Protein labs want to move proteins from gel to membrane in minutes on an ordinary bench, with two people sharing one instrument.
We need a design for a semi-dry protein transfer system with two drawers, plate electrodes and its own power source.

1. Volume is 1,500 a year. The cost to make should stay below EUR 500 each.
2. The drawers run independently. Each takes one midi stack (80 x 135 mm) or two minis (70 x 84 mm), 3 to 8 mm thick, with at least 110 x 145 mm of clear plate so that tweezers fit round them.
3. Plates press the stack with 15 to 50 N at any of these thicknesses.
4. Existing protocols fix the output: up to 25 V and 2.5 A per drawer, both at once, for 3 to 7 minutes.
5. Mains is 100 to 240 V through an IEC 60320 C14 inlet. IEC 61010-1 applies. Buffer leaking from a drawer must not reach mains parts.
6. A drawer gets no voltage unless it is fully in. Power must cut off before the sample passes 80 °C, even if the controls fail.
7. Drawers come out for loading and washing, and either fits either place. They meet salt buffer with up to 20% alcohol, are rinsed in water and wiped with 70% ethanol.
8. A gloved hand closes and opens a loaded drawer without tools. Pulling it from the instrument takes less than 25 N.
9. The instrument is at most 270 mm wide, 340 mm deep and 260 mm high, and weighs at most 5 kg, so that one person can move it.
10. Both runs can be set and read at arm's length by someone standing.

We assemble in house and have a small machine shop. Our regular suppliers cover castings, turned parts, sheet metal, extrusions, plastics and rubber moulding, springs, plating, circuit boards and cable work.

The designer's answer:

## What the brief loads

Each drawer takes 25 V x 2.5 A = 62.5 W, so both take 125 W. A 150 W supply leaves 25 W for converter losses, screen and fan. The mechanical loads are small: 50 N at most between the plates, and a hand's pull below 25 N. Wet chemistry beside mains, and good contact on stacks of any thickness, are the harder problems.

## Fitting two drawers into 270 mm

A cassette needs about 35 mm more width than its clear plate, for seal, walls and guide ridges.

| Choice | Option | Result at the brief's limits |
|---|---|---|
| Drawers | side by side | 2 x (110 + 35) = 290 mm, too wide |
| | one behind the other | the front one blocks the rear one |
| | **one above the other** | 238 mm wide |
| Mains parts and control board | under or behind the drawers | leaks run down, and the contact windows open to the rear |
| | **above, on an earthed steel deck** | leaks fall away from mains |
| Housing | 1 mm steel | about 0.35 m² weighs 2.7 kg against 1.2 kg in 3 mm plastic; total 5.6 kg, too heavy |
| | **moulded PC-ABS V0** | 4.1 kg in all |
| Anode | stainless steel | dissolves as an anode in salt buffer |
| | 25 µm platinum foil | at least six times the platinum of a 2 µm coat; the cost aim rules it out |
| | **platinised titanium** | chosen |
| Lid lock | clips on opposite sides | need two hands, or tilt the lid against its springs |
| | **one knob driving four pegs** | one hand |

The bays are 49.2 mm apart in height. The shell leans, so the upper bay stands 3.3 mm further forward. One drawer front then fits both places flush.

## Pressing 3 mm and 8 mm stacks alike

The cathode hangs under the lid on a carrier with four posts. Four springs push it down: 10 mm outside, 0.8 mm wire, five active coils, 24 mm free.

- Rate: 70,000 x 0.8⁴ / (8 x 9.2³ x 5) = 0.92 N/mm.
- 3 mm stack: spring 18.2 mm long, 4 x 0.92 x 5.8 = 21 N.
- 8 mm stack: spring 13.2 mm long, 4 x 0.92 x 10.8 = 40 N.

The springs stand at x = ±38 and y = ±32, over a midi stack, so they don't bow the plate round its edges. The carrier stops at a gap of 2.1 mm, which keeps an empty cassette from shorting, and at 9.4 mm.

The load returns through lid, lock plate, pegs and tray walls. An 18-tooth pinion of module 1 on the knob drives two racks. Thirty degrees moves them 9 x 0.524 = 4.7 mm. That takes the pegs from 1.1 mm inside the tray's wall to right through it. A sprung ball marks both ends, and lugs stop the knob so that the teeth don't.

## Contact with a plate that moves

The cathode's height changes with the stack, so a fixed plug won't do. Both electrodes have tabs bent up at the rear, their faces in one plane. Four sprung pins press on them end-on: two on the anode, one on each cathode tab. The pins sit at a height of 23 mm. Over the whole travel the cathode tabs offer flat metal from 19.3 to 28.6 mm, so a 2.5 mm pin always lands on it.

Each pin gives way by 8 mm and presses with 0.087 N/mm x 14 mm = 1.2 N. Two magnets in the tray hold the cassette against this. One of them also closes the bay's reed switch, which must open before the pins part. I estimate 21 N for the magnet pair; release then takes 21 - 4.9 + 2.5 (friction) = 18.6 N.

## Keeping buffer where it belongs

The electrodes lie loose in beds with 1 mm of room all round. Heated by 60 K, titanium and PBT differ by about 0.2 mm over the plate's length. Rubber moulded over the edges laps 3 mm, leaves 122 x 163 mm bare and needs no glue. Gasket and lid ridge are 1 mm high each, so together they pass within the 2.1 mm gap.

A sprung steel leaf presses against the underside of the tray's floor and carries a thermistor and a 60 °C bimetal cut-out, bonded beneath it. The cut-out breaks the converter's enable line without the controller's help. The cassette carries no electronics and can be rinsed.

The deck leaves the shell's front corners open. Air rises beside the bays, crosses the electronics and leaves through a 50 mm fan. The fan's lowest quarter lies below the deck and draws vapour straight out.

## Materials and how they are made

At 1,500 to 6,000 of each plastic piece a year, moulds pay. Cost also decides that pieces repeat: one bay side serves left and right, one rack frame both directions, and all cassette parts both bays.

| Pieces | Material | Process | What it asks |
|---|---|---|---|
| Base, shell, cover, bay sides, bay back, drawer fronts | PC-ABS V0 | injection moulding | draft, even walls; the shell's taper is its draft |
| Tray, lid, lock plate, carrier | PBT-GF30, hydrolysis-stabilised | injection moulding | slides for the tray's slots and windows |
| Knob; rack frames | acetal; PA6-GF30 | injection moulding | backlash in the teeth |
| Tray gasket, lid ridge | TPE | overmoulding | holes to key through |
| Anode; cathode | titanium grade 2, platinised; stainless 316 | laser and bend | inner radius of two thicknesses |
| Deck, screen bracket | galvanised steel, 1 mm | laser and bend | holes clear of bends |
| Sensor leaf | stainless 301 | laser and forming | wide bends |
| Magnet slugs | free-cutting steel, nickel plated | turning | chamfered end |
| Screen gasket | foam | die cutting | simple outline |
| Lid springs, detent springs | stainless 304 | coiling | room to stay clear of solid |
| Control board, contact boards | FR4 | printed circuit, lacquered | room round the screws |

## Bought in

I buy the 7 inch touch screen, 30 V supply, fan, fused C14 inlet, two-pole switch, sprung pins, magnets, thermal cut-outs, thermistors and fasteners. The screen slopes at 13 degrees toward a standing user.

## Building it from the base up

1. Overmould the seals; fit magnets and front to each tray.
2. Lay the racks in the lid, screw on the lock plate and hang the carrier on its springs.
3. Set the lid in its tray and push the racks out, which times them. Then fit ball and knob.
4. Fit slugs, pins, contact boards and sensor leaves to the bay back. Join it to the bay sides, screw the bay to the base and connect its leads.
5. Add the shell with its fan, then the loaded deck, inlet, switch and remaining wiring.
6. Connect the screen, close the cover and slide in the cassettes.

## Check against the brief

| Need | Verdict |
|---|---|
| 1 Cost below EUR 500 | not costed; platinised anodes and repeated pieces serve it; pieces, moulds and assembly have to be priced before release |
| 2 Stacks, clear plate | met: gap 2.1 to 9.4 mm for stacks of 3 to 8 mm, 122 x 163 mm bare against 110 x 145 mm; two minis take 84 x 140 mm; each bay has its own output and enable wires, independent runs to be tested |
| 3 Pressure | met by calculation: 21 to 40 N from the springs, within 15 to 50 N |
| 4 Output and run time | output to be tested; at a steady 62.5 W I expect the cut-out to open after about 6 minutes, so 7 minutes at full power is missed; thicker electrodes must take up the last minute's heat, and how thick has to be worked out and tested, as they add weight and cost |
| 5 Mains and leaks | the C14 inlet feeds a 100 to 240 V supply; inlet, switch and supply lie above the deck; leaks and IEC 61010-1 to be tested |
| 6 Interlock, 80 °C | missed: the reed switch may stay closed until the drawer is 6 mm out, and a converter that fails short ignores the cut-out and puts 30 V on the stack; each converter needs a relay in its 30 V feed, held closed only through the cut-out, a switch that the tray presses at its stop, in place of the reed switch, and a trip that opens above 25 V or 2.5 A; cut-off is otherwise to be tested, estimated at 75 °C in the stack at 62.5 W, but at 60 + 15 x (30 / 25)² = 82 °C on 30 V without the trip |
| 7 Washing, exchange | one cassette fits both bays; resistance to be tested |
| 8 One hand, below 25 N | closing and opening with a gloved hand to be tested; pull estimated at 18.6 N, to be tested |
| 9 Size and mass | size met as modelled: 238 x 307 x 231 mm against 270 x 340 x 260 mm; mass 4.1 kg as modelled, to be checked again with the thicker electrodes, relays and catches, which may add 0.9 kg at most |
| 10 Display | to be tested with users |

Nothing stops a drawer on its way out. It leaves its grooves after about 180 mm, so a hand must go under it. A loaded one could fall, so each bay needs a catch that stops it while the grooves still carry it, until a gloved finger lets it go; where it must stop has to be worked out.

Still open:

- The cassette vents round its lid and has open contact windows, so it leaks if tipped. The buyer must say whether it has to hold its buffer then.
- Gauges 1.2 mm above the lid stop an unlocked cassette, but an unlocked lid on a 3 mm stack rises only 0.9 mm and slips past, so the stack lacks its pressure. The gauges must sit lower; how low has to be worked out with the grooves' 0.5 mm of play.
- I estimate that the plate gap varies by up to 0.3 mm over a thick stack, and by more when hot. The bending of lid and carrier has to be worked out hot, and its effect on transfers tested.

The model that follows doesn't yet have the drawer catches, the relays with their switches and trips, the thicker electrodes or the lower gauges. All four hold up its release.

design.py (build123d, millimetres) builds the pieces and their assembly, and ends with product, the parts list, where each made piece names the folder of its shop programs. Its other words: bodies: what moves as one, the first standing still; joins: how the copies of a body hold; joints: a tree, each at 0 in the pose drawn; holds_by: the pair that keeps a setting, or hand, or load; order: each copy with the way it comes from, and how far; show: about six seconds of the product at work; bends: pressed aside as the other moves; yearly: how many are made in a year; spec: the ratings, loads, sizes and flows of such a product; harnesses: wires and cables with their ends, holds and runs, cut to length. Part 1 of 2:

FILE: design.py
"""Two-drawer semi-dry protein transfer system."""
from functools import cache
from math import acos, atan, cos, degrees, hypot, pi, radians, sin, sqrt, tan

from build123d import *


WALL, DRAFT, LEAST_DRAFT, STEEL = 3, 1, 0.6, 1
PILOT_3, PILOT_35 = 2.4, 2.8  # for 2.9 and 3.5 thread-forming screws

# Housing outlines: height at y = 0, slope, half width, front, rear, corner radius
BASE_Z, BOW, SLOPE = 31, 1100, 13
FOOT = (BASE_Z, 0, 110, -142, 143, 35)
SEAM = (172, tan(radians(7)), 119, -150, 153.5, 43)
TOP = (208.3, tan(radians(SLOPE)), 98, -80, 99, 20)
FLANK = [(0, 0), (0.25, 0.4), (0.5, 0.67), (0.75, 0.86), (1, 1)]  # shares of the cover's rise and run
BAND, SEAM_GAP = 3, 0.5
FLOOR_Z, LEG_Z, LEG_X, LEG_Y, LEG_MID, CHAMFER = 13, 0.8, 70.5, 95, 3, 15
SEAT_Z = BASE_Z + 3
PADS, DRAINS = ([(i * x, LEG_MID + j * y) for i in (-1, 1) for j in (-1, 1)] for x, y in ((85, 113), (91, 107.2)))
SHELL_SCREWS = [(-92, -40), (92, -40), (-25, 120), (25, 120)]
OPENING_W, OPENING_H, OPENING_Z, TUNNEL_Y = 164.4, 97.7, 93.6, -126

# 7 inch screen, in the plane of the cover's top
FACE = Plane((0, 0, TOP[0]), x_dir=(1, 0, 0), z_dir=(0, -TOP[1], 1))
WINDOW_W, WINDOW_L, BEVEL, BEVEL_H = 159, 91, 1.5, 2.5  # it clears the 154.2 x 85.9 active area
SCREEN_W, SCREEN_L, SCREEN_T, SCREEN_SOCKET_Y, FOAM_T, FOAM_FITTED = 166, 101, 9, -18, 2, 1.35
GASKET_WINDOW = (WINDOW_W - 2 * BEVEL + 1, WINDOW_L - 2 * BEVEL + 1)
SCREEN = FACE.offset(-WALL - FOAM_FITTED)
BRACKET_W, BRACKET_BEND, BRACKET_FLANGE, BRACKET_WINDOW, BRACKET_HOLES = 140, 52, 17, (110, 70), (60, 11)
BRACKET = SCREEN.offset(-SCREEN_T - STEEL / 2)
BRACKET_KNEES = [BRACKET.from_local_coords((0, s * BRACKET_BEND)) for s in (-1, 1)]
BRACKET_SCREWS = [k + (i * BRACKET_HOLES[0], j * BRACKET_HOLES[1], STEEL / 2) for j, k in zip((-1, 1), BRACKET_KNEES) for i in (-1, 1)]

# Rear wall, seen from behind
REAR_Z, LEAN = 156, (SEAM[4] - FOOT[4]) / (SEAM[0] + SEAM[1] * SEAM[4] - BASE_Z)
REAR = Plane((0, FOOT[4] + (REAR_Z - BASE_Z) * LEAN, REAR_Z), x_dir=(-1, 0, 0), z_dir=(0, 1, -LEAN))
MAINS = REAR.shift_origin(REAR.from_local_coords((0, 9)))  # inlet and switch stand above the deck
INLET_X, INLET_W, INLET_H, SWITCH_X, SWITCH_W, SWITCH_H = 36, 27, 31, 5, 12.8, 19
FAN_X, FAN, FAN_T, FAN_HOLES = -33, 50, 15, 40
COVER_BOSSES = [(-56, -102), (56, -102)]  # the cover is screwed to the deck from the upper bay, and through the rear wall
COVER_LUGS, LUG_GRIP = [Pos(REAR.from_local_coords((x, 27, -0.3))) * Rot(-90, 0, 0) for x in (-67, 67)], 2.85

# Inside the mains switch, from the rocker's pivot
THROW, ROCKER_W, POLE_X, STEM_T, STEM_L, TRUNNION_D = 22, 10.3, 3, 4, 9, 2
BLADE_W, BLADE_L, BLADE_T, BLADE_DEPTH, BLADE_TILT, KNUCKLE_R = 3, 14, 0.5, 10, 12, 1.2
NOSE_R, SWITCH_SPRING, SWITCH_SPRING_L, SWITCH_SPRING_Z = 1.25, (2.4, 0.35), 6.5, -5
NOSE_DEPTH = (BLADE_DEPTH * cos(radians(BLADE_TILT)) - NOSE_R) / cos(radians(THROW / 2 + BLADE_TILT))

# Bays: each cassette's origin lies under the middle of its anode, just below its feet
BAY_PITCH, SETBACK, PULL = 49.2, 3.3, 225
BAYS = [Vector(0, -28 - k * SETBACK, 45.5 + k * BAY_PITCH) for k in (0, 1)]
FRONT_W, FRONT_TOP, FRONT_H, GRIP_H, RECESS, SKIN = 162.4, 47, 46.2, 31, 11.3, 2.5
SIDE_X, SIDE_Y, SIDE_L, DECK_Z, RAIL = 79, -21, 206, 143, 3
FLARE, FLARE_L, GAUGE, GAUGE_GAP = 5, 14, 7, 1.2
DECK_TOP = DECK_Z + STEEL
SIDE_FOOT, SIDE_BOSS = (6.5, 65), (4.5, 80)
BAY_FEET, DECK_SCREWS = ([(i * (SIDE_X + x), SIDE_Y + j * y) for i in (-1, 1) for j in (-1, 1)] for x, y in (SIDE_FOOT, SIDE_BOSS))
BACK = Plane((0, 75, 0), x_dir=(-1, 0, 0), z_dir=(0, 1, 0))
BACK_TABS, BACK_TAB_H = (78, 126), 24
PINS_X, CONTACT_Z, MAGNET_X, PIN_L, PIN_OUT, PIN_STROKE = (-22, -4.5, 4.5, 22), 23, 50, 24, 6, 8  # the pins follow until the reed switch is open
PIN_BORE, PIN_FLOOR, PISTON_L, PIN_SPRING, PIN_SPRING_L = 3.2, 1, 4.5, (3, 0.25), 10
PISTON_Z = PIN_FLOOR + PIN_SPRING_L
SLUG_D, SLUG_L, SLUG_HEAD, SLUG_HEAD_L, SLUG_EDGE, MAGNET_GAP = 9.8, 16.5, 12, 3.9, 0.4, 0.3
PCB, CONTACT_BOARD, CONTACT_SCREW_X, PIN_HOLE = 1.6, (124, 24), 34, 1.4

# Deck and what stands on it
DECK_W, DECK_R, DECK_FRONT, DECK_REAR, DECK_STEP, DECK_TONGUE, DECK_FLANGE = 225, 37, -126.5, 146, -72, 175, 7
FAN_NOTCH, GROMMET, GROMMET_D = 131.5, (76, 118), 23
SUPPLY_Y, SUPPLY, SUPPLY_HOLES, SUPPLY_SHELF = 32, (104, 62, 36), (80, 46), 16
BOARD_Y, BOARD, BOARD_HOLES, STANDOFF = -56, (150, 76), (140, 66), 8
SUPPLY_SCREWS, STANDOFFS = ([(i * w / 2, y + j * l / 2) for i in (-1, 1) for j in (-1, 1)] for y, (w, l) in ((SUPPLY_Y, SUPPLY_HOLES), (BOARD_Y, BOARD_HOLES)))
EARTH, LUG, TIES, INLET_TIE = (-68, 58), 0.8, [(72, 5), (72, 65), (58, 35), (-3, 88), (-56, 90), (-68, 0)], (-24, 88)

# Cassette
TRAY_W, TRAY_L, TRAY_R, TRAY_BOTTOM, TRAY_FLOOR, TRAY_RIM, TOP_Z = 151, 193, 6, 1.5, 7.5, 41.2, 44
RIDGE_Z, RIDGE_H, MAGNET_D, MAGNET_Y, FRONT_SCREWS, SOCKET_Y = 8, 4, 8, 100.5, [(-50, 32), (50, 32)], TRAY_L / 2 - 0.9
PLATE_W, PLATE_L, PLATE_T, PLATE_R, TAB_Y, TAB_BEND, TAB_R = 128, 169, 0.8, 5, 91.5, 1.6, 2.5
ANODE_TABS, CATHODE_TABS = ([0], 16, 21.3), ([PINS_X[0], PINS_X[3]], 12, 19)  # places, width, height
PLATE_PLAY, LAP, LEAD_IN = 1, 3, (1.5, 3)  # room round an electrode, the rubber's lap over it, the chamfer of the tray's rim
GASKET_T, KEY_D, FOOT_Z, STUDS = 1, 3, 0.2, [(x, y) for x in (-67.5, 67.5) for y in (-80, 0, 80)]
CARRIER_W, CARRIER_L, NOTCH_W, NOTCH_Y = 142, 184, 61, 88
RIVETS = [(i * x, j * y) for x, y in ((67.5, 22), (67.5, 66), (37, 88.5)) for i in (-1, 1) for j in (-1, 1)]
STACK, LEAST_GAP, MOST_GAP = 5, 2.1, 9.4  # between the electrodes; stacks of 3 to 9 keep the carrier off its stops
CATHODE_Z, CARRIER_T = TRAY_FLOOR + STACK, PLATE_T + SKIN
LID_W, LID_L, LOCK_L, LOCK_Z, LOCK_T, WELL_Z = 144, 180, 122, 26, 2, 32
POSTS = [(x, y) for x in (-38, 38) for y in (-32, 32)]  # over the stack, so that the cathode stays flat
POST_Z, SPRING_L = WELL_Z + SKIN + STACK - LEAST_GAP, WELL_Z - CATHODE_Z - CARRIER_T
LOCK_SCREWS = [(i * x, j * y) for x, y in ((62, 55), (19, 27)) for i in (-1, 1) for j in (-1, 1)]
TEETH, MODULE, BACKLASH, PRESSURE, TURN = 18, 1, 0.16, radians(20), 30
PITCH_R = TEETH * MODULE / 2
PEG_STROKE, RACK_ROOT = PITCH_R * radians(TURN), PITCH_R + 1.25 * MODULE
RACK_Z, RACK_T, RACK_BACK, BAR_X, PEG_X, PEG_Y, PEG_W = 26.1, 4, 17, (62, 69.7), 76.3, 42, 12
KNOB_D, COLLAR_D, KNOB_Z, KNOB_TOP, SPIGOT_D, SPIGOT_Z = 58, 59, 30.4, 43.5, 7, 40
KNOB_SEAT, SPIGOT_CORE, STOP_R, STOP = SPIGOT_Z - 0.3, 5, 24.5, (6, 3)
DETENT_R, BALL_D, DIMPLE, TRACK_H, SPRING_SEAT = 22, 4, 3, 3, 1
DIMPLES = [(DETENT_R * cos(radians(TURN / 2)), s * DETENT_R * sin(radians(TURN / 2))) for s in (-1, 1)]  # locked, open
BALL_Z = LOCK_Z + TRACK_H + sqrt(BALL_D**2 - DIMPLE**2) / 2
LID_SPRING, DETENT_SPRING = (10, 0.8), (3.8, 0.5)  # outside diameter, wire
DETENT_Z = BALL_Z + sqrt(BALL_D**2 - (DETENT_SPRING[0] - 2 * DETENT_SPRING[1]) ** 2) / 2
DETENT_L = TOP_Z - SKIN - DETENT_Z

# Sensor leaf under each tray, in the cassette's coordinates
LEAF_X, LEAF_W, LEAF_T, LEAF_BEND, LEAF_FOOT, LEAF_SCREW_Z = 18, 13, 0.8, 3.2, 115.5, 9
CUT_OUT, THERMISTOR, SENSOR_Y = (7, 15, 3.5), (3.6, 15, 2.4), 23.5
SHOE_Z = TRAY_FLOOR - WALL - LEAF_T / 2
LEAF = [(4, -0.5), (14, SHOE_Z), (33, SHOE_Z), (LEAF_FOOT + LEAF_T / 2, 1.2), (LEAF_FOOT + LEAF_T / 2, LEAF_SCREW_Z + 5)]  # nose, shoe, arm, foot
SENSORS = [Vector(LEAF_X + x, SENSOR_Y, SHOE_Z - LEAF_T / 2) for x in (-2.5, 4)]

UP, DOWN = (Align.CENTER, Align.CENTER, Align.MIN), (Align.CENTER, Align.CENTER, Align.MAX)


def prism(width, length, z0, z1, radius=0, draft=DRAFT):
    """A drafted block, width x length at z0, that narrows toward z1."""
    with BuildPart() as p:
        with BuildSketch(Plane((0, 0, z0), x_dir=(1, 0, 0), z_dir=(0, 0, z1 - z0))):
            RectangleRounded(width, length, radius) if radius else Rectangle(width, length)
        extrude(amount=abs(z1 - z0), taper=draft)
    return p.part


def peg(d, z0, z1, draft=DRAFT):
    """A drafted boss or core pin that stands on z0 and is d across at its tip, z1."""
    plane, h = Plane((0, 0, z0), x_dir=(1, 0, 0), z_dir=(0, 0, z1 - z0)), abs(z1 - z0)
    return Solid.make_cone(d / 2 + h * tan(radians(draft)), d / 2, h, plane) if draft else Solid.make_cylinder(d / 2, h, plane)


def bore(d, mouth, end):
    """A cored hole that narrows from its mouth, d across at half its depth."""
    return peg(d - abs(end - mouth) * tan(radians(LEAST_DRAFT)), mouth, end, LEAST_DRAFT)


def insert_boss(d, seat, depth, length):
    """A boss with its tip on z = 0, cored for a heat-set insert and on to the wall that it stands on."""
    return peg(d, length, 0) - peg(seat, 0, depth, 0) - bore(seat - 0.8, depth, length)


def bent(points, thickness, width, inner=STEEL):
    """Sheet along the middle line points (y, z), bent at an inner radius."""
    with BuildPart() as p:
        with BuildSketch(Plane.YZ):
            with BuildLine():
                FilletPolyline(*points, radius=inner + thickness / 2)
            trace(line_width=thickness)
        extrude(amount=width / 2, both=True)
    return p.part


def section(row, inset=0, lift=0):
    """A housing outline: bowed front, straight sides and rear, round corners."""
    z, slope, half, front, rear, corner = row
    half, front, rear, k = half - inset, front + inset, rear - inset, hypot(1, slope)
    ends = front + half**2 / (2 * BOW)
    with BuildSketch(Plane((0, 0, z + lift), x_dir=(1, 0, 0), z_dir=(0, -slope, 1))) as s:
        with BuildLine():
            ThreePointArc((-half, ends * k), (0, front * k), (half, ends * k))
            Polyline((half, ends * k), (half, rear * k), (-half, rear * k), (-half, ends * k))
        make_face()
        fillet(s.vertices(), corner - inset)
    return s.sketch.face().outer_wire()


def layer(row, *levels):
    """A solid through outlines of one row at several (inset, lift)."""
    return Solid.make_loft([section(row, *level) for level in levels], ruled=True)


@cache
def hull(inset=0):
    return Solid.make_loft([section(FOOT, inset), section(SEAM, inset)], ruled=True)


def flank(rise, run):
    """The cover's outline part of the way from its rim to its top."""
    rim = (SEAM[0] + BAND, *SEAM[1:])
    return [a + (b - a) * (rise if k < 2 else run) for k, (a, b) in enumerate(zip(rim, TOP))]


def arches(wall=0):
    """The room between the legs, grown by wall."""
    with BuildPart() as p:
        for plane, half, slope in ((Plane.XZ, LEG_X, 0.58), (Plane.YZ.shift_origin((0, LEG_MID, 0)), LEG_Y, 0.75)):
            top, foot = half + wall * (hypot(1, slope) - slope), half + wall * hypot(1, slope) + FLOOR_Z * slope
            with BuildSketch(plane):
                Polygon((-foot, 0), (foot, 0), (top, FLOOR_Z + wall), (-top, FLOOR_Z + wall), align=None)
            extrude(amount=200, both=True)
    return p.part


def make_base():
    with BuildPart() as room:
        add(layer(FOOT, (CHAMFER + 1.7, 4 - BASE_Z), (WALL + 0.6, -BAND), (WALL, BAND)))
        add(arches(WALL), mode=Mode.SUBTRACT)
    with BuildPart() as p:
        add(layer(FOOT, (CHAMFER, LEG_Z - BASE_Z), (0.1, -BAND), (0, 0)))
        add(arches(), mode=Mode.SUBTRACT)
        fillet(p.edges().filter_by_position(Axis.Z, LEG_Z + 0.1, FLOOR_Z + 0.1), 2)
        add(layer(FOOT, (1.6, 0), (1.7, 2.8)))  # lip
        add(room.part, mode=Mode.SUBTRACT)
        floor = FLOOR_Z + WALL
        with Locations(*SHELL_SCREWS):  # screw wells
            add(peg(13, floor, SEAT_Z))
            add([peg(9, FLOOR_Z, SEAT_Z - WALL), peg(3.9, FLOOR_Z, SEAT_Z, 0)], mode=Mode.SUBTRACT)
        with GridLocations(2 * SIDE_X + SKIN, 0, 2, 1):  # ribs under the bay sides
            add(prism(2, 182, floor, BASE_Z, draft=LEAST_DRAFT))
        with Locations(*BAY_FEET):
            add(peg(7.5, floor, BASE_Z))
            add(prism(14, 2, floor, BASE_Z, draft=LEAST_DRAFT))
            add(bore(PILOT_35, BASE_Z, floor), mode=Mode.SUBTRACT)
        with BuildSketch(Plane.XY.offset(FLOOR_Z)):  # air inlets and drains
            with GridLocations(9, 60, 13, 2):
                SlotOverall(44, 3, rotation=90)
            for y, count in ((-64, 5), (3, 12), (70, 7)):  # these feed the ducts beside the bays
                with Locations((0, y)), GridLocations(180, 6, 2, count):
                    SlotOverall(14, 3)
        extrude(amount=WALL, mode=Mode.SUBTRACT)
        with Locations(*PADS):
            add(peg(12.4, 0, 2, 0), mode=Mode.SUBTRACT)
        with Locations(*DRAINS):
            add(peg(2.5, 0, 4), mode=Mode.SUBTRACT)
    return p.part


def tunnel():
    """The outside of the return round the drawer opening."""
    with BuildPart() as p:
        add(Pos(0, TUNNEL_Y - 50) * prism(OPENING_W + 2 * WALL + 1, 100, BASE_Z, OPENING_Z + OPENING_H / 2 + WALL, draft=LEAST_DRAFT))
        fillet(p.faces().sort_by(Axis.Z)[-1].edges().filter_by(Axis.Y), 7)
    return p.part


def opening():
    grown = 2 * 50 * tan(radians(LEAST_DRAFT))
    return Plane.XZ * Pos(0, OPENING_Z) * prism(OPENING_W + grown, OPENING_H + grown, 195, 120, 6, LEAST_DRAFT)


def rear_openings():
    """Inlet, switch, fan screws and fan grille."""
    with BuildSketch() as s:
        with Locations((FAN_X, 0)):
            with GridLocations(0, 5.5, 1, 8):
                Rectangle(FAN, 3.2)
            Circle(FAN / 2 - 2, mode=Mode.INTERSECT)
            with GridLocations(FAN_HOLES, FAN_HOLES, 2, 2):
                Circle(2.6)
        up = REAR.to_local_coords(MAINS.origin).Y
        with Locations((INLET_X, up)):
            Rectangle(INLET_W + 0.3, INLET_H + 0.4)
        with Locations((SWITCH_X, up)):
            Rectangle(SWITCH_W + 0.3, SWITCH_H + 0.4)
    return REAR.offset(-WALL / 2) * s.sketch


def make_shell():
    sill = OPENING_Z - OPENING_H / 2 - WALL
    with BuildPart() as room:
        add(hull(WALL))
        add(tunnel(), mode=Mode.SUBTRACT)
        for x, y in SHELL_SCREWS:  # bosses tied to the wall
            way = 90 if y > 0 else 0 if x > 0 else 180
            with Locations(Pos(x, y) * Rot(0, 0, way)):
                add(peg(7, SEAT_Z, SEAT_Z + 13) + Pos(15, 0) * prism(30, 2.2, SEAT_Z, SEAT_Z + 13), mode=Mode.SUBTRACT)
                add(bore(PILOT_35, SEAT_Z + 13, SEAT_Z))
    with BuildPart() as p:
        add(hull())
        add(room.part, mode=Mode.SUBTRACT)
        add(opening(), mode=Mode.SUBTRACT)
        add(layer(FOOT, (1.4, 0), (1.5, SEAT_Z - BASE_Z)), mode=Mode.SUBTRACT)  # rebate for the base's lip
        add(layer(FOOT, (WALL, 0), (WALL + 0.2, sill - BASE_Z)) & Pos(0, TUNNEL_Y) * prism(OPENING_W, 50, BASE_Z, sill), mode=Mode.SUBTRACT)
        extrude(rear_openings(), amount=WALL, dir=(0, 1, 0), both=True, mode=Mode.SUBTRACT)
        with Locations(*COVER_LUGS):  # spot-faced screw holes
            add([peg(7, 1, 0), peg(3.8, 0, -WALL, 0)], mode=Mode.SUBTRACT)
    return p.part


def window(depth=WALL):
    """The bevelled screen window."""
    bevel = prism(WINDOW_W, WINDOW_L, 0, -BEVEL_H, draft=degrees(atan(BEVEL / BEVEL_H)))
    return FACE * (bevel + prism(WINDOW_W - 2 * BEVEL, WINDOW_L - 2 * BEVEL, -BEVEL_H, -depth, draft=15))


def cover_feet():
    """Two bosses that stand on the deck and two lugs that lie against the rear wall."""
    with BuildPart() as p:
        with Locations(*[lug.position - (0, LUG_GRIP, 0) for lug in COVER_LUGS]):
            add(prism(11, 9, 16, -5, draft=LEAST_DRAFT))
        split(bisect_by=REAR.offset(-WALL), keep=Keep.BOTTOM)
        with Locations(*COVER_LUGS):
            add(peg(4, 0, -10, 0), mode=Mode.SUBTRACT)
        with Locations(*[(*at, DECK_TOP) for at in COVER_BOSSES]):
            add(insert_boss(8, 4, 4, 35))
    return p.part


def make_cover():
    eaves = section(flank(0.08, 0), 5.2, -2.6)
    with BuildPart() as room:
        add(Solid.make_loft([eaves, *(section(flank(*f), 2.2, -2.2) for f in FLANK[1:])]))
        split(bisect_by=FACE.offset(-WALL), keep=Keep.BOTTOM)
        add(Solid.make_loft([section(SEAM, 5, -5), eaves], ruled=True))
        with Locations(*BRACKET_SCREWS):  # insert bosses
            add(insert_boss(8, 4, 6, 40), mode=Mode.SUBTRACT)
        add(cover_feet(), mode=Mode.SUBTRACT)
        for x, y, turn in [(s * (SCREEN_W / 2 + 1.3), 0, 90) for s in (-1, 1)] + [(0, -SCREEN_L / 2 - 1.4, 0), (0, SCREEN_L / 2 + 2.4, 0)]:
            with Locations(Pos(SCREEN.from_local_coords((x, y))) * Rot(0, 0, turn)):  # ribs that locate the screen
                add(prism(24, 2, 6, -5, draft=LEAST_DRAFT), mode=Mode.SUBTRACT)
    with BuildPart() as p:
        add(Solid.make_loft([section(flank(*f)) for f in FLANK]))
        add(layer(SEAM, (0, SEAM_GAP), (0, BAND)))
        fillet(p.faces().sort_by(Axis.Z)[-1].edges(), 1.2)
        add(layer(SEAM, (1.2, 0), (1.2, SEAM_GAP)))
        add(layer(SEAM, (WALL + 0.6, -5), (WALL + 0.25, 0)))  # lip
        add(cover_feet() & hull())
        add(room.part, mode=Mode.SUBTRACT)
        add(window(WALL + 0.5), mode=Mode.SUBTRACT)
    return p.part


def make_screen_gasket():
    with BuildPart() as p:
        with BuildSketch():
            RectangleRounded(SCREEN_W, SCREEN_L, 2)
            RectangleRounded(*GASKET_WINDOW, 1, mode=Mode.SUBTRACT)
        extrude(amount=FOAM_T)
    return p.part


def make_screen_bracket():
    (_, y0, z0), (_, y1, z1) = BRACKET_KNEES
    with BuildPart() as p:
        add(bent([(y0 - BRACKET_FLANGE, z0), (y0, z0), (y1, z1), (y1 + BRACKET_FLANGE, z1)], STEEL, BRACKET_W))
        with BuildSketch(BRACKET):
            RectangleRounded(*BRACKET_WINDOW, 6)
        extrude(amount=STEEL, both=True, mode=Mode.SUBTRACT)
        with Locations(*BRACKET_SCREWS):
            Cylinder(1.8, 4 * STEEL, mode=Mode.SUBTRACT)
    return p.part


def make_bay_side():  # x runs outward from its inner face
    end, height, middle = SIDE_L / 2, DECK_Z - BASE_Z, (DECK_Z + BASE_Z) / 2
    with BuildPart() as p:
        with Locations((SKIN / 2, 0, middle)):
            Box(SKIN, SIDE_L, height)
        with BuildSketch(Plane.YZ):  # two rails make each groove, flared at its ends
            for bay in BAYS:
                for z, way in ((bay.Z + RIDGE_Z - 0.1, -1), (bay.Z + RIDGE_Z + RIDGE_H + 0.4, 1)):
                    line = [(-end, z + FLARE * way), (FLARE_L - end, z), (end - FLARE_L, z), (end, z + FLARE * way)]
                    Polygon(*(line + [(y, h + 2 * way) for y, h in line[::-1]])[::way], align=None)
        extrude(amount=-RAIL)
        with BuildSketch():  # their ends run out toward the wall
            Polygon((-RAIL, end - FLARE_L / 2), (-1, end), (-RAIL, end), align=None)
            mirror(about=Plane.XZ)
        extrude(amount=DECK_Z, mode=Mode.SUBTRACT)
        with Locations(*[Plane.YZ * Pos(0, bay.Z + TOP_Z + GAUGE_GAP + 1) for bay in BAYS]):  # these stop a cassette whose lid isn't locked down
            add(prism(20, 2, 0, -GAUGE, draft=LEAST_DRAFT))
        with Locations(*[Plane.YZ * Pos(s * SIDE_FOOT[1], 0) for s in (-1, 1)]):
            add(Pos(0, BASE_Z + 1.5) * prism(15, 3, SKIN, 11, draft=LEAST_DRAFT))
            with GridLocations(13.2, 0, 2, 1):
                add(Pos(0, middle) * prism(1.6, height - 2, SKIN, 7.5))
        with Locations(*[Plane.YZ * Pos(s * SIDE_BOSS[1], DECK_Z - 6) for s in (-1, 1)]):
            add(prism(7, 12, SKIN, 8, draft=LEAST_DRAFT))
        with GridLocations(0, 2 * SIDE_FOOT[1], 1, 2):
            add(Pos(SIDE_FOOT[0], 0) * bore(3.9, BASE_Z, BASE_Z + 3), mode=Mode.SUBTRACT)
        with GridLocations(0, 2 * SIDE_BOSS[1], 1, 2):
            add(Pos(SIDE_BOSS[0], 0) * bore(PILOT_3, DECK_Z, DECK_Z - 12), mode=Mode.SUBTRACT)
        with Locations(*[(SKIN / 2, s * (BACK.origin.Y + SKIN / 2 - SIDE_Y), z) for s in (-1, 1) for z in BACK_TABS]):
            Box(SKIN, SKIN + 0.25, BACK_TAB_H + 0.25, mode=Mode.SUBTRACT)
    return p.part


def dock(bay, y):
    """A place on a bay's contact line, y behind the cassette's origin, in the bay back's coordinates."""
    return Vector(0, bay.Z + CONTACT_Z, bay.Y + y - BACK.origin.Y)


BOARD_AT = TAB_Y + PIN_OUT + PIN_L


def make_bay_back():  # z runs to the rear
    width = 2 * (SIDE_X - RAIL) - 0.2
    with BuildPart() as p:
        with BuildSketch():
            with Locations((0, 90)):
                RectangleRounded(width, 102, 2)
            with Locations(*[(0, z) for z in BACK_TABS]):
                RectangleRounded(2 * (SIDE_X + SKIN + 1), BACK_TAB_H, 1)
        extrude(amount=SKIN)
        with Locations((0, 41), (0, 87), (0, 133)):
            add(prism(width - 6, 1.6, SKIN, SKIN + 4))
        for bay in BAYS:
            stop, sleeve, board, foot = (dock(bay, y).Z for y in (MAGNET_Y, TAB_Y + PIN_OUT, BOARD_AT, LEAF_FOOT))
            seat = stop + MAGNET_GAP + SLUG_L
            with Locations((0, bay.Z + CONTACT_Z)):
                with GridLocations(2 * MAGNET_X, 0, 2, 1):  # slug bosses, which stop the cassette
                    add([peg(14, 0, stop), peg(14, SKIN, seat)])
                    add([peg(SLUG_D + 0.25, face, SKIN) for face in (stop, seat)], mode=Mode.SUBTRACT)
                with Locations(*[(x, 0) for x in PINS_X]):  # pin sleeves
                    add(peg(7, 0, sleeve))
                    add(bore(4.6, sleeve, SKIN), mode=Mode.SUBTRACT)
                with GridLocations(2 * CONTACT_SCREW_X, 0, 2, 1):
                    add(peg(6.5, SKIN, board))
                    add(bore(PILOT_3 - 0.1, board, SKIN), mode=Mode.SUBTRACT)
            with Locations((-LEAF_X, bay.Z + LEAF_SCREW_Z)):  # the sensor leaf's boss, over a window that keeps it from turning
                add(peg(6.5, SKIN, foot))
                add([bore(PILOT_3, foot, 0), Pos(0, -7.8) * prism(LEAF_W + 0.4, 7.4, SKIN, 0)], mode=Mode.SUBTRACT)
    return p.part


def make_sensor_leaf():
    with BuildPart() as p:
        add(bent(LEAF, LEAF_T, LEAF_W, LEAF_BEND))
        with Locations(Pos(0, LEAF_FOOT, LEAF_SCREW_Z) * Rot(90, 0, 0)):
            Cylinder(1.6, 4 * LEAF_T, mode=Mode.SUBTRACT)
    return p.part


def make_slug():  # its head lies between the bay back and the contact board
    with BuildPart() as p:
        Cylinder(SLUG_D / 2, SLUG_L, align=DOWN)
        Cylinder(SLUG_HEAD / 2, SLUG_HEAD_L, align=UP)
        chamfer(p.faces().sort_by(Axis.Z)[0].edges(), SLUG_EDGE)
    return p.part


def make_contact_board():
    with BuildPart() as p:
        with BuildSketch():
            RectangleRounded(*CONTACT_BOARD, 2)
            with GridLocations(2 * CONTACT_SCREW_X, 0, 2, 1):
                Circle(1.6, mode=Mode.SUBTRACT)
            with Locations(*[(x, 0) for x in PINS_X]):
                Circle(PIN_HOLE / 2, mode=Mode.SUBTRACT)
        extrude(amount=PCB)
    return p.part


def make_control_board():
    with BuildPart() as p:
        with BuildSketch():
            RectangleRounded(*BOARD, 2)
            with GridLocations(*BOARD_HOLES, 2, 2):
                Circle(1.6, mode=Mode.SUBTRACT)
        extrude(amount=PCB)
    return p.part


def deck_sheet(front):
    """It fills the shell but for the front corners, so that the fan draws its air over board and supply."""
    with BuildSketch() as s:
        with Locations((0, DECK_STEP)):
            Rectangle(DECK_W, DECK_REAR - DECK_STEP, align=(Align.CENTER, Align.MIN))
            Rectangle(DECK_TONGUE, DECK_STEP - front, align=(Align.CENTER, Align.MAX))
        fillet(s.vertices().group_by(Axis.Y)[-1], DECK_R)
        with Locations((-FAN_X, FAN_NOTCH)):  # the fan's lowest quarter airs the bays
            Rectangle(FAN + 2, FAN_T + 1, align=(Align.CENTER, Align.MIN), mode=Mode.SUBTRACT)
        for places, d in ((DECK_SCREWS + SUPPLY_SCREWS, 3.4), (STANDOFFS, 4.2), ([EARTH, *COVER_BOSSES], 4), ([GROMMET], GROMMET_D)):
            with Locations(*places):
                Circle(d / 2, mode=Mode.SUBTRACT)
        with Locations(*TIES, Pos(*INLET_TIE) * Rot(0, 0, 90)), GridLocations(6, 0, 2, 1):  # a bridge for each cable tie
            Rectangle(2, 5, mode=Mode.SUBTRACT)
    return s.sketch


def make_deck():  # the earthed floor between mains and the wet side
    z, flat = STEEL / 2, DECK_FRONT + DECK_FLANGE
    with BuildPart() as p:
        extrude(deck_sheet(flat), amount=STEEL)
        add(bent([(DECK_FRONT + z, z + DECK_FLANGE), (DECK_FRONT + z, z), (flat, z)], STEEL, DECK_TONGUE))
    return p.part


def front_hull(inset):
    """The shell's outside, inset, as the upper cassette has it before it."""
    return Pos(-BAYS[1]) * hull(inset)


def front_prism(height, inset=0, draft=LEAST_DRAFT):
    """The outline of the drawer front, or of its upper part, run forward from the tray."""
    return Plane.XZ * Pos(0, FRONT_TOP - height / 2) * prism(FRONT_W - 2 * inset, height - 2 * inset, TRAY_L / 2, TRAY_L / 2 + 30, 5 - inset, draft)


def finger_slot():
    return Plane.XZ * Pos(0, FRONT_TOP - GRIP_H + 3) * prism(130, 6.4, TRAY_L / 2, TRAY_L / 2 + 30, draft=LEAST_DRAFT) & front_hull(SKIN)


def make_drawer_front():
    bosses = [Plane.XZ * Pos(*at, SOCKET_Y) * insert_boss(8, 4, 6, 30) for at in FRONT_SCREWS]
    with BuildPart() as room:
        add(front_prism(FRONT_H, SKIN) & front_hull(RECESS + SKIN))
        add((front_prism(GRIP_H, SKIN - 0.1) & front_hull(SKIN)) + finger_slot())
        add(bosses, mode=Mode.SUBTRACT)
        with Locations(*[Plane.XZ * Pos(s * 68, FRONT_TOP / 2, TRAY_L / 2) for s in (-1, 1)]):  # ribs that bear on the tray
            add(prism(1.8, FRONT_TOP + 2, 30, 0, draft=LEAST_DRAFT), mode=Mode.SUBTRACT)
    with BuildPart() as p:
        add(front_prism(GRIP_H) & front_hull(0))
        add(front_prism(FRONT_H) & front_hull(RECESS))
        add([boss & front_hull(RECESS) for boss in bosses])
        add(room.part, mode=Mode.SUBTRACT)
    return p.part


def tray_room():
    """The tray's inside, with the chamfer that leads the lid in; on the higher front wall this starts higher."""
    less, slope = 2 * WALL - 2 * (TOP_Z - TRAY_FLOOR) * tan(radians(LEAST_DRAFT)), LEAD_IN[0] / LEAD_IN[1]
    step = (TOP_Z - TRAY_RIM) * slope
    wider = LEAD_IN[0] + step
    with BuildPart() as p:
        add(prism(TRAY_W - less, TRAY_L - less, TOP_Z, TRAY_FLOOR, 4, LEAST_DRAFT))
        add(Pos(0, step / 2) * prism(TRAY_W - less + 2 * wider, TRAY_L - less + 2 * wider - step, TOP_Z, TOP_Z - 8, 4 + wider, degrees(atan(slope))))
    return p.part


def bed(places, width):
    """The recess in which an electrode lies, free to grow with the heat."""
    with BuildPart() as p:
        with BuildSketch():
            RectangleRounded(PLATE_W + 2 * PLATE_PLAY, PLATE_L + 2 * PLATE_PLAY, PLATE_R + PLATE_PLAY)
            with Locations(*[(x, 0) for x in places]):
                Rectangle(width + 2 * PLATE_PLAY, TAB_Y + PLATE_PLAY, align=(Align.CENTER, Align.MIN))
        extrude(amount=PLATE_T)
    return p.part


def ridges():
    """The tray's guide ridges, their noses pointed both ways to find the grooves."""
    x, tip, y, nose = TRAY_W / 2, SIDE_X - 0.4, TRAY_L / 2 - TRAY_R - 0.5, 7
    with BuildPart() as p:
        with BuildSketch(Plane.XY.offset(RIDGE_Z)):
            Polygon((x, -y), (tip, 3 - y), (tip, y - nose), (x, y), align=None)
        extrude(amount=RIDGE_H)
        with BuildSketch(Plane.YZ.shift_origin((0, 0, RIDGE_Z + RIDGE_H / 2))):
            Polygon((y - nose, RIDGE_H / 2), (y, 0.6), (y, RIDGE_H / 2), align=None)
            mirror(about=Plane.XZ)
        extrude(amount=SIDE_X, both=True, mode=Mode.SUBTRACT)
        mirror(about=Plane.YZ)
    return p.part


def make_tray():
    inside_w, inside_l = TRAY_W - 2 * WALL, TRAY_L - 2 * WALL
    with BuildPart() as p:
        add(prism(TRAY_W, TRAY_L, TRAY_BOTTOM, TOP_Z, TRAY_R, 0))
        with Locations((0, 6, TRAY_RIM)):  # the front wall stands higher and keys the lid
            Box(TRAY_W, TRAY_L + 6.6, 5, align=UP, mode=Mode.SUBTRACT)
        add(tray_room(), mode=Mode.SUBTRACT)
        with BuildSketch(Plane.XY.offset(TRAY_BOTTOM)):  # ribbed underside
            RectangleRounded(inside_w + 1, inside_l + 1, 3.5)
            with GridLocations(0, 32, 1, 4):
                Rectangle(TRAY_W, 1.5, mode=Mode.SUBTRACT)
            with GridLocations(36, 0, 3, 1):
                Rectangle(1.5, TRAY_L, mode=Mode.SUBTRACT)
            with Locations((LEAF_X, 0)):  # the sensor leaf's way
                Rectangle(LEAF_W + 8, TRAY_L / 2, align=(Align.CENTER, Align.MIN))
        extrude(amount=TRAY_FLOOR - WALL - TRAY_BOTTOM, mode=Mode.SUBTRACT)
        add(Pos(Z=TRAY_FLOOR - PLATE_T) * bed(*ANODE_TABS[:2]), mode=Mode.SUBTRACT)
        with Locations(*STUDS):
            add(peg(KEY_D, TRAY_FLOOR - WALL, TRAY_FLOOR, 0), mode=Mode.SUBTRACT)
        add(ridges())
        with Locations(*[(0, s * PEG_Y, RACK_Z + RACK_T + 0.05) for s in (-1, 1)]):
            Box(TRAY_W, PEG_W + 2, RACK_T + 1.2, align=DOWN, mode=Mode.SUBTRACT)
        with BuildSketch(Plane.XZ.offset(-TRAY_L / 2)):  # windows before the three contact tabs
            for places, width, _ in (ANODE_TABS, CATHODE_TABS):
                with Locations(*[(x, CONTACT_Z) for x in places]):
                    RectangleRounded(width, 10, 2)
        extrude(amount=WALL, mode=Mode.SUBTRACT)
        with Locations(*[Plane.XZ * Pos(s * MAGNET_X, CONTACT_Z) for s in (-1, 1)]):
            add(peg(MAGNET_D + 4, -TRAY_L / 2, -MAGNET_Y))
            add(peg(MAGNET_D + 0.25, -MAGNET_Y, 3 - MAGNET_Y, 0), mode=Mode.SUBTRACT)
        with Locations(*[Plane.XZ * Pos(*at) for at in FRONT_SCREWS]):
            add([peg(8.1, TRAY_L / 2, SOCKET_Y), peg(3.4, TRAY_L / 2, inside_l / 2, 0)], mode=Mode.SUBTRACT)  # sockets locate the front's bosses
    return p.part


def electrode(places, width, height):
    """A plate with contact tabs bent up behind it."""
    y, z = TAB_Y - PLATE_T / 2, PLATE_T / 2
    with BuildPart() as p:
        add(prism(PLATE_W, PLATE_L, 0, PLATE_T, PLATE_R, 0))
        with Locations(*[(x, 0) for x in places]):
            add(bent([(PLATE_L / 2, z), (y, z), (y, height)], PLATE_T, width, TAB_BEND))
        fillet(p.edges().filter_by(Axis.Y).group_by(Axis.Z)[-1], TAB_R)
    return p.part


def make_anode():
    return electrode(*ANODE_TABS)


def make_cathode():
    return electrode(*CATHODE_TABS)


def bare_face():
    """What the rubber leaves free of an electrode."""
    return prism(PLATE_W - 2 * LAP, PLATE_L - 2 * LAP, -GASKET_T, GASKET_T, 4, 0)


def make_tray_gasket():  # moulded over the anode's edge and out to the tray's walls
    with BuildPart() as p:
        add(Pos(Z=-TRAY_FLOOR) * tray_room())
        split(bisect_by=Plane.XY.offset(GASKET_T), keep=Keep.BOTTOM)
        add(Pos(Z=-PLATE_T) * bed(*ANODE_TABS[:2]))
        add([bare_face(), Pos(Z=-PLATE_T) * make_anode()], mode=Mode.SUBTRACT)
        with Locations(*STUDS):  # it runs through the floor and forms the cassette's feet
            add([peg(KEY_D, 0, -WALL, 0), peg(5, -WALL, FOOT_Z - TRAY_FLOOR, 25)])
    return p.part


def notches():
    """The carrier's ends are cut back for the contact tabs, which its corners guard, and for the heads of the front's screws."""
    tabs = [Pos(0, s * (NOTCH_Y + 5)) * prism(NOTCH_W, 10, -GASKET_T, CARRIER_T, 0, 0) for s in (-1, 1)]
    return tabs + [Pos(x, -NOTCH_Y - 6) * prism(14, 10, -GASKET_T, CARRIER_T, 2, 0) for x, _ in FRONT_SCREWS]


def make_lid_ridge():  # moulded over the cathode's edge and through the carrier
    with BuildPart() as p:
        add([prism(CARRIER_W - 2, CARRIER_L - 2, 0, -GASKET_T, PLATE_R + 2), bed(*CATHODE_TABS[:2])])
        add([bare_face(), make_cathode(), *notches()], mode=Mode.SUBTRACT)
        with Locations(*RIVETS):
            add([peg(KEY_D, 0, CARRIER_T, 0), peg(5, CARRIER_T, CARRIER_T + GASKET_T)])
    return p.part


def make_carrier():  # z = 0 is the cathode's face
    stop, top = LOCK_Z - LOCK_T - TRAY_FLOOR - MOST_GAP, POST_Z - CATHODE_Z
    with BuildPart() as p:
        add([prism(CARRIER_W, CARRIER_L, PLATE_T, face, PLATE_R + 3) for face in (0, CARRIER_T)])
        add([bed(*CATHODE_TABS[:2]), *notches()], mode=Mode.SUBTRACT)
        with Locations(*RIVETS):
            add(peg(KEY_D, 0, CARRIER_T, 0), mode=Mode.SUBTRACT)
        with Locations(*[(s * x, 0) for s in (-1, 1) for x in (9, 27, 52)]):  # the channels between the ribs drain at the ends
            add(prism(1.6, PLATE_L, CARRIER_T, stop))
        add(prism(PLATE_W, 1.6, CARRIER_T, stop))
        with Locations(*POSTS):
            add(peg(6.4, CARRIER_T, top, LEAST_DRAFT))
            add([bore(PILOT_3, top, top - 10), bore(3.6, PLATE_T, top - 12)], mode=Mode.SUBTRACT)
    return p.part


def centring_pad():
    """It rises from the lid's skirt in a ramp of 20 degrees."""
    under, root, tip = TOP_Z - SKIN, LID_L / 2 - 1, TRAY_L / 2 - WALL
    with BuildPart() as p:
        with BuildSketch(Plane.YZ):
            Polygon((root, LOCK_Z), (root + 0.7, LOCK_Z), (tip - 0.1, LOCK_Z + 10), (tip, under), (root, under), align=None)
        extrude(amount=1, both=True)
        add(prism(2, TRAY_L, under, LOCK_Z, draft=LEAST_DRAFT), mode=Mode.INTERSECT)
    return p.part


def make_lid():
    under = TOP_Z - SKIN
    with BuildPart() as p:
        add(prism(LID_W, LID_L, under, LOCK_Z, 5, LEAST_DRAFT))
        add(prism(LID_W - 3.7, LID_L - 3.7, LOCK_Z, under, 3, LEAST_DRAFT), mode=Mode.SUBTRACT)
        add(Pos(0, 1.5) * prism(TRAY_W, TRAY_L - 3, under, TOP_Z, 5, 0))
        with GridLocations(76, 0, 2, 1), PolarLocations(0, 2):
            add(centring_pad())
        with GridLocations(0, 2 * PEG_Y, 1, 2):  # ribs over the pegs
            add(prism(LID_W - 2, 1.6, under, RACK_Z + RACK_T + 0.2, draft=LEAST_DRAFT))
            add(Pos(Z=LOCK_Z) * Solid.make_box(LID_W, PEG_W + 0.5, RACK_Z + RACK_T + 0.2 - LOCK_Z, Plane((-LID_W / 2, -PEG_W / 2 - 0.25, 0))), mode=Mode.SUBTRACT)
        with GridLocations(0, PEG_Y + LID_L / 2 - 1, 1, 2):
            add(prism(1.6, LID_L / 2 - PEG_Y - 1, under, RACK_Z + RACK_T + 1, draft=LEAST_DRAFT))
        add(peg(COLLAR_D + 3.8, under, KNOB_Z))  # the knob's collar
        add(peg(COLLAR_D, KNOB_Z, TOP_Z, LEAST_DRAFT), mode=Mode.SUBTRACT)
        with Locations(*POSTS):  # wells in which the carrier's screws travel
            add(peg(14.5, under, WELL_Z))
            add([peg(10.5, TOP_Z, WELL_Z + SKIN), peg(7.3, WELL_Z, WELL_Z + SKIN, 0)], mode=Mode.SUBTRACT)
        with Locations(*LOCK_SCREWS):
            add(peg(6, under, LOCK_Z, LEAST_DRAFT))
            add(bore(PILOT_3 - 0.1, LOCK_Z, under), mode=Mode.SUBTRACT)
    return p.part


def make_lock_plate():  # z = 0 is the face that the racks slide on
    with BuildPart() as p:
        with BuildSketch():
            RectangleRounded(LID_W - 0.4, LOCK_L, 5)  # the lid's ends stay open below, to be rinsed through and to dry
            with GridLocations(88, 0, 2, 1):
                SlotOverall(22, 10, mode=Mode.SUBTRACT)
            for places, d in ((POSTS, LID_SPRING[0] + 2), (LOCK_SCREWS, 3.3)):
                with Locations(*places):
                    Circle(d / 2, mode=Mode.SUBTRACT)
        extrude(amount=-LOCK_T)
        with BuildSketch():
            for y, length in ((RACK_BACK + 0.85, 68), (RACK_ROOT - 0.85, 28)):  # a channel guides each rack and keeps it in mesh
                with PolarLocations(0, 2), Locations((55 - length / 2, y)):
                    Rectangle(length, 1.4)
            for s in (-1, 1):  # stops for the knob's lugs, which spare the teeth
                with PolarLocations(STOP_R, 2, 90 + s * TURN / 2), Locations((0, s * STOP[1])):
                    Rectangle(*STOP)
            with Locations((DIMPLES[0][0], 0)):  # the detent's track
                RectangleRounded(6, 18, 2)
        extrude(amount=TRACK_H)
        with Locations(*DIMPLES):
            add(peg(DIMPLE, TRACK_H, -LOCK_T, 0), mode=Mode.SUBTRACT)
        add(peg(SPIGOT_D, 0, SPIGOT_Z - LOCK_Z, LEAST_DRAFT))
        add([bore(PILOT_3, SPIGOT_Z - LOCK_Z, SPIGOT_CORE), bore(3.4, -LOCK_T, SPIGOT_CORE)], mode=Mode.SUBTRACT)
        add(Pos(DIMPLES[0][0], 0) * prism(3, 6, -LOCK_T, 1), mode=Mode.SUBTRACT)
    return p.part


def make_rack_frame():
    pitch, flare = pi * MODULE, tan(PRESSURE)
    half, tip, root = pitch / 4 - BACKLASH / 4, PITCH_R - MODULE, RACK_ROOT
    with BuildPart() as p:
        with BuildSketch():
            with Locations((sum(BAR_X) / 2, 0)):
                Rectangle(BAR_X[1] - BAR_X[0], 2 * PEG_Y)
            with Locations(*[((BAR_X[0] + PEG_X) / 2, s * PEG_Y) for s in (-1, 1)]):
                Rectangle(PEG_X - BAR_X[0], PEG_W)
            Polygon((-10, root), (BAR_X[0], root), (BAR_X[0], RACK_BACK), (-10, RACK_BACK), align=None)
            with Locations(*[((k + 0.5) * pitch, 0) for k in range(-3, 4)]):
                narrow, wide = half - MODULE * flare, half + 1.25 * MODULE * flare
                Polygon((-narrow, tip), (narrow, tip), (wide, root), (-wide, root), align=None)
        extrude(amount=RACK_T)
        chamfer(p.edges().group_by(Axis.X)[-1].group_by(Axis.Z)[-1], 1.2)  # lead-in that draws the lid down
    return p.part


def pinion_tooth():
    base, root = PITCH_R * cos(PRESSURE), PITCH_R - 1.25 * MODULE
    involute = lambda a: tan(a) - a
    half = lambda r: (pi * MODULE - BACKLASH) / (4 * PITCH_R) + involute(PRESSURE) - involute(acos(min(base / r, 1)))
    side = [(r * cos(half(r)), r * sin(half(r))) for r in (root - 0.3, base, PITCH_R + 0.2, PITCH_R + MODULE)]
    other = [(x, -y) for x, y in side]
    with BuildSketch() as s:
        with BuildLine():
            Polyline(side[1], side[0], other[0], other[1])
            ThreePointArc(*other[1:])
            Line(other[3], side[3])
            ThreePointArc(*side[:0:-1])
        make_face()
    return s.sketch


def make_knob():
    floor, nose = KNOB_Z + SKIN, LOCK_Z + TRACK_H + 0.4
    with BuildPart() as p:
        add(peg(KNOB_D, KNOB_Z, floor))  # clear of the collar: only the spigot bears
        add(Rot(0, 0, -TURN / 2) * prism(KNOB_D - 2, 3.2, floor, KNOB_TOP, 1.2))  # the bar that is pinched
        add(peg(14, floor, KNOB_TOP))
        add(peg(10, KNOB_TOP, KNOB_SEAT), mode=Mode.SUBTRACT)
        with Locations(DIMPLES[0]):  # the pointer, which houses the detent
            add([peg(7.6, floor, KNOB_TOP), peg(6.5, KNOB_Z, nose)])
            seat = TOP_Z - SKIN - SPRING_SEAT  # it grips the spring's end coil
            add([bore(BALL_D + 0.15, nose, seat), peg(DETENT_SPRING[0] - 0.08, seat, TOP_Z - SKIN, 0)], mode=Mode.SUBTRACT)
        with PolarLocations(STOP_R, 2, 90 - TURN / 2):  # stop lugs
            add(prism(*STOP, KNOB_Z, LOCK_Z + 0.5, draft=LEAST_DRAFT))
        with BuildSketch(Plane.XY.offset(LOCK_Z)):
            Circle(PITCH_R - 1.25 * MODULE)
            with PolarLocations(0, TEETH, 90):
                add(pinion_tooth())
        extrude(amount=KNOB_Z - LOCK_Z)
        with BuildSketch(Plane.XZ):  # the teeth's lead-in between the racks
            Polygon((PITCH_R + 0.3, LOCK_Z), (PITCH_R + 1.3, LOCK_Z), (PITCH_R + 1.3, LOCK_Z + 1), align=None)
        revolve(axis=Axis.Z, mode=Mode.SUBTRACT)
        add(peg(SPIGOT_D + 0.3, LOCK_Z, SPIGOT_Z, LEAST_DRAFT), mode=Mode.SUBTRACT)
    return p.part


def tube(outer, bore, length, align=UP):
    with BuildPart() as p:
        Cylinder(outer / 2, length, align=align)
        Cylinder(bore / 2, length, align=align, mode=Mode.SUBTRACT)
    return p.part


def make_lid_spring():
    return tube(LID_SPRING[0], LID_SPRING[0] - 2 * LID_SPRING[1], SPRING_L)


def make_detent_spring():
    return tube(DETENT_SPRING[0], DETENT_SPRING[0] - 2 * DETENT_SPRING[1], DETENT_L)


# Bought parts, by their outsides


def make_screw(d, length, head, height, point=0):
    with BuildPart() as p:
        Cylinder(head / 2, height, align=UP)
        fillet(p.edges().sort_by(Axis.Z)[-1], 0.55 * height)
        Cylinder(d / 2, length - point, align=DOWN)
        if point:
            with Locations((0, 0, -length)):
                Cone(0.1 * d, d / 2, point, align=UP)
    return p.part


def make_hexagon(across, length, bore, depth):
    with BuildPart() as p:
        with BuildSketch():
            RegularPolygon(across / 2, 6, major_radius=False, rotation=30)
        extrude(amount=length)
        Cylinder(bore / 2, depth, align=UP, mode=Mode.SUBTRACT)
    return p.part


def make_grommet():
    return Pos(Z=-2) * tube(GROMMET_D + 5, GROMMET_D - 4, STEEL + 4) - tube(GROMMET_D + 6, GROMMET_D, STEEL)


def make_pin_barrel():
    with BuildPart() as p:
        add([peg(PIN_HOLE - 0.2, 0, -3, 0), peg(5, 0, 1, 0), peg(4, 0, PIN_L, 0)])
        mouth = PISTON_Z + PISTON_L + PIN_STROKE  # it is rolled in, and stops the piston
        add([peg(PIN_BORE, PIN_FLOOR, mouth, 0), peg(2.6, mouth, PIN_L, 0)], mode=Mode.SUBTRACT)
    return p.part


def make_pin_plunger():
    with BuildPart() as p:
        add([peg(PIN_BORE - 0.05, PISTON_Z, PISTON_Z + PISTON_L, 0), peg(2.5, PISTON_Z, PIN_L + PIN_OUT, 0)])
        fillet(p.edges().sort_by(Axis.Z)[-1], 0.8)
    return p.part


def make_pin_spring():
    return tube(PIN_SPRING[0], PIN_SPRING[0] - 2 * PIN_SPRING[1], PIN_SPRING_L)


def make_screen():
    with BuildPart() as p:
        Box(SCREEN_W, SCREEN_L, SCREEN_T, align=DOWN)
        with Locations((0, SCREEN_SOCKET_Y, -SCREEN_T)):  # JST PH socket
            Box(8, 12, 6, align=DOWN)
    return p.part

def make_supply():
    w, l, h = SUPPLY
    with BuildPart() as p:
        Box(w, l, SUPPLY_SHELF, align=UP)  # JST VH sockets in the shelves at both ends
        Box(w - 28, l, h, align=UP)
        with GridLocations(*SUPPLY_HOLES, 2, 2):
            Cylinder(1.5, 7, align=UP, mode=Mode.SUBTRACT)
    return p.part


def make_fan():
    with BuildPart() as p:
        with BuildSketch():
            RectangleRounded(FAN, FAN, 4)
            Circle(FAN / 2 - 1.5, mode=Mode.SUBTRACT)
            with GridLocations(FAN_HOLES, FAN_HOLES, 2, 2):
                Circle(2.15, mode=Mode.SUBTRACT)
        extrude(amount=-FAN_T)
        Cylinder(11, FAN_T - 1, align=DOWN)
        with PolarLocations(0, 2, 45, 180):
            Box(FAN - 2, 2.5, 2, align=DOWN)
        with PolarLocations(16, 7):
            add(Pos(Z=-8) * Rot(45, 0, 0) * Solid.make_box(12, 11, 1, Plane((-6.5, -5.5, -0.5))))
    return p.part


def snap_body(width, height, depth, tabs):
    """A snap-in panel part: bezel, body, two barbs behind the wall, and 4.8 mm spade tabs."""
    with BuildPart() as p:
        Box(width + 3, height + 3, 2, align=UP)
        Box(width, height, depth, align=DOWN)
        with BuildSketch(Plane.YZ):
            Polygon((height / 2, -WALL - 0.05), (height / 2, -WALL - 6), (height / 2 + 0.7, -WALL - 0.05), align=None)
            mirror(about=Plane.YZ)
        extrude(amount=4, both=True)
        with Locations(*[(x, y, -depth) for x, y in tabs]):
            Box(0.8, 4.8, 7, align=DOWN)
    return p.part


INLET_TABS, INLET_DEPTH = [(-9, 0), (9, 0), (0, 9)], 20  # L, N, earth
SWITCH_TABS, SWITCH_DEPTH = [(-3.5, -6), (-3.5, 6), (3.5, -6), (3.5, 6)], 13


def make_inlet():
    with BuildPart() as p:
        add(snap_body(INLET_W, INLET_H, INLET_DEPTH, INLET_TABS))
        with BuildSketch(Plane.XY.offset(2)):  # IEC 60320 C14
            Polygon((-12.2, -3), (12.2, -3), (12.2, 8.5), (7.3, 13.4), (-7.3, 13.4), (-12.2, 8.5), align=None)
        extrude(amount=-17, mode=Mode.SUBTRACT)
        for x, y, length in ((-7, 3.2, 12), (7, 3.2, 12), (0, 7.2, 15)):
            with Locations((x, y, -15)):
                Box(2, 4, length, align=UP)
        with Locations((0, -10, 2)):  # drawer for the 5 x 20 fuse
            Box(24, 9, 1, align=UP)
    return p.part


def make_switch():
    width, swing, tilt = ROCKER_W + 0.1, radians(THROW / 2), radians(BLADE_TILT)
    floor = -BLADE_DEPTH - BLADE_L / 2 * sin(tilt) - BLADE_T * cos(tilt)
    with BuildPart() as p:
        add(snap_body(SWITCH_W, SWITCH_H, SWITCH_DEPTH, SWITCH_TABS))
        add(prism(width, 17.4, 2, -5, draft=0), mode=Mode.SUBTRACT)
        add(prism(width, 2 * STEM_L * sin(swing) + STEM_T * cos(swing), 0, -STEM_L - 0.5, draft=0), mode=Mode.SUBTRACT)  # its ends stop the rocker's stem
        Cylinder(TRUNNION_D / 2 + 0.02, SWITCH_W, rotation=(0, 90, 0), mode=Mode.SUBTRACT)
        with GridLocations(2 * POLE_X, 0, 2, 1):  # a chamber for each pole; cradle and fixed contact are one with the body
            add(prism(BLADE_W + 0.2, BLADE_L + 1, 0, floor, draft=0), mode=Mode.SUBTRACT)
            add(prism(BLADE_W + 0.2, 2 * KNUCKLE_R, floor, -BLADE_DEPTH - 0.8, draft=0))
            with Locations((0, 0, -BLADE_DEPTH)):
                Cylinder(KNUCKLE_R + 0.02, BLADE_W + 0.2, rotation=(0, 90, 0), mode=Mode.SUBTRACT)
    return p.part


def make_rocker():
    with BuildPart() as p:
        with BuildSketch(Plane.YZ):
            Polygon((-7.5, -1), (7.5, -1), (7.5, 3), (0, 3.2), (-7, 6), align=None)
        extrude(amount=ROCKER_W / 2, both=True)
        Cylinder(TRUNNION_D / 2, SWITCH_W - 0.4, rotation=(0, 90, 0))
        with Locations(Rot(-THROW / 2, 0, 0)):  # the stem, bored for each pole's spring and plunger
            Box(ROCKER_W, STEM_T, STEM_L, align=DOWN)
            with GridLocations(2 * POLE_X, 0, 2, 1):
                add(peg(2 * NOSE_R + 0.1, -STEM_L, SWITCH_SPRING_Z + SWITCH_SPRING_L, 0), mode=Mode.SUBTRACT)
    return p.part


def make_switch_plunger():
    with BuildPart() as p:
        add(peg(2 * NOSE_R, SWITCH_SPRING_Z, -NOSE_DEPTH, 0))
        with Locations((0, 0, -NOSE_DEPTH)):
            Sphere(NOSE_R)
    return p.part


def make_switch_spring():
    return tube(SWITCH_SPRING[0], SWITCH_SPRING[0] - 2 * SWITCH_SPRING[1], SWITCH_SPRING_L)


def make_switch_blade():  # it tips over on its knuckle as the plunger crosses it
    with BuildPart() as p:
        Cylinder(KNUCKLE_R, BLADE_W, rotation=(0, 90, 0))
        split(bisect_by=Plane.XY, keep=Keep.BOTTOM)
        Box(BLADE_W, BLADE_L, BLADE_T, align=DOWN)
    return p.part


FLIP = Rot(180, 0, 0)
DOCKS = [Pos(bay) for bay in BAYS]
PIVOT = MAINS.location * Pos(SWITCH_X, 0)
POLES = [PIVOT * Pos(s * POLE_X, 0) for s in (-1, 1)]
STEMS = [pole * Rot(-THROW / 2, 0, 0) for pole in POLES]
FAN_SCREWS = [REAR.location * Pos(FAN_X + i * FAN_HOLES / 2, j * FAN_HOLES / 2) for i in (-1, 1) for j in (-1, 1)]
COVER_SCREWS = [(Pos(*at, DECK_Z) * FLIP, STEEL) for at in COVER_BOSSES] + [(lug, LUG_GRIP) for lug in COVER_LUGS]  # place, grip


def in_bays(places):
    """These places in the lower cassette, then in the upper one."""
    return [bay * place for bay in DOCKS for place in places]
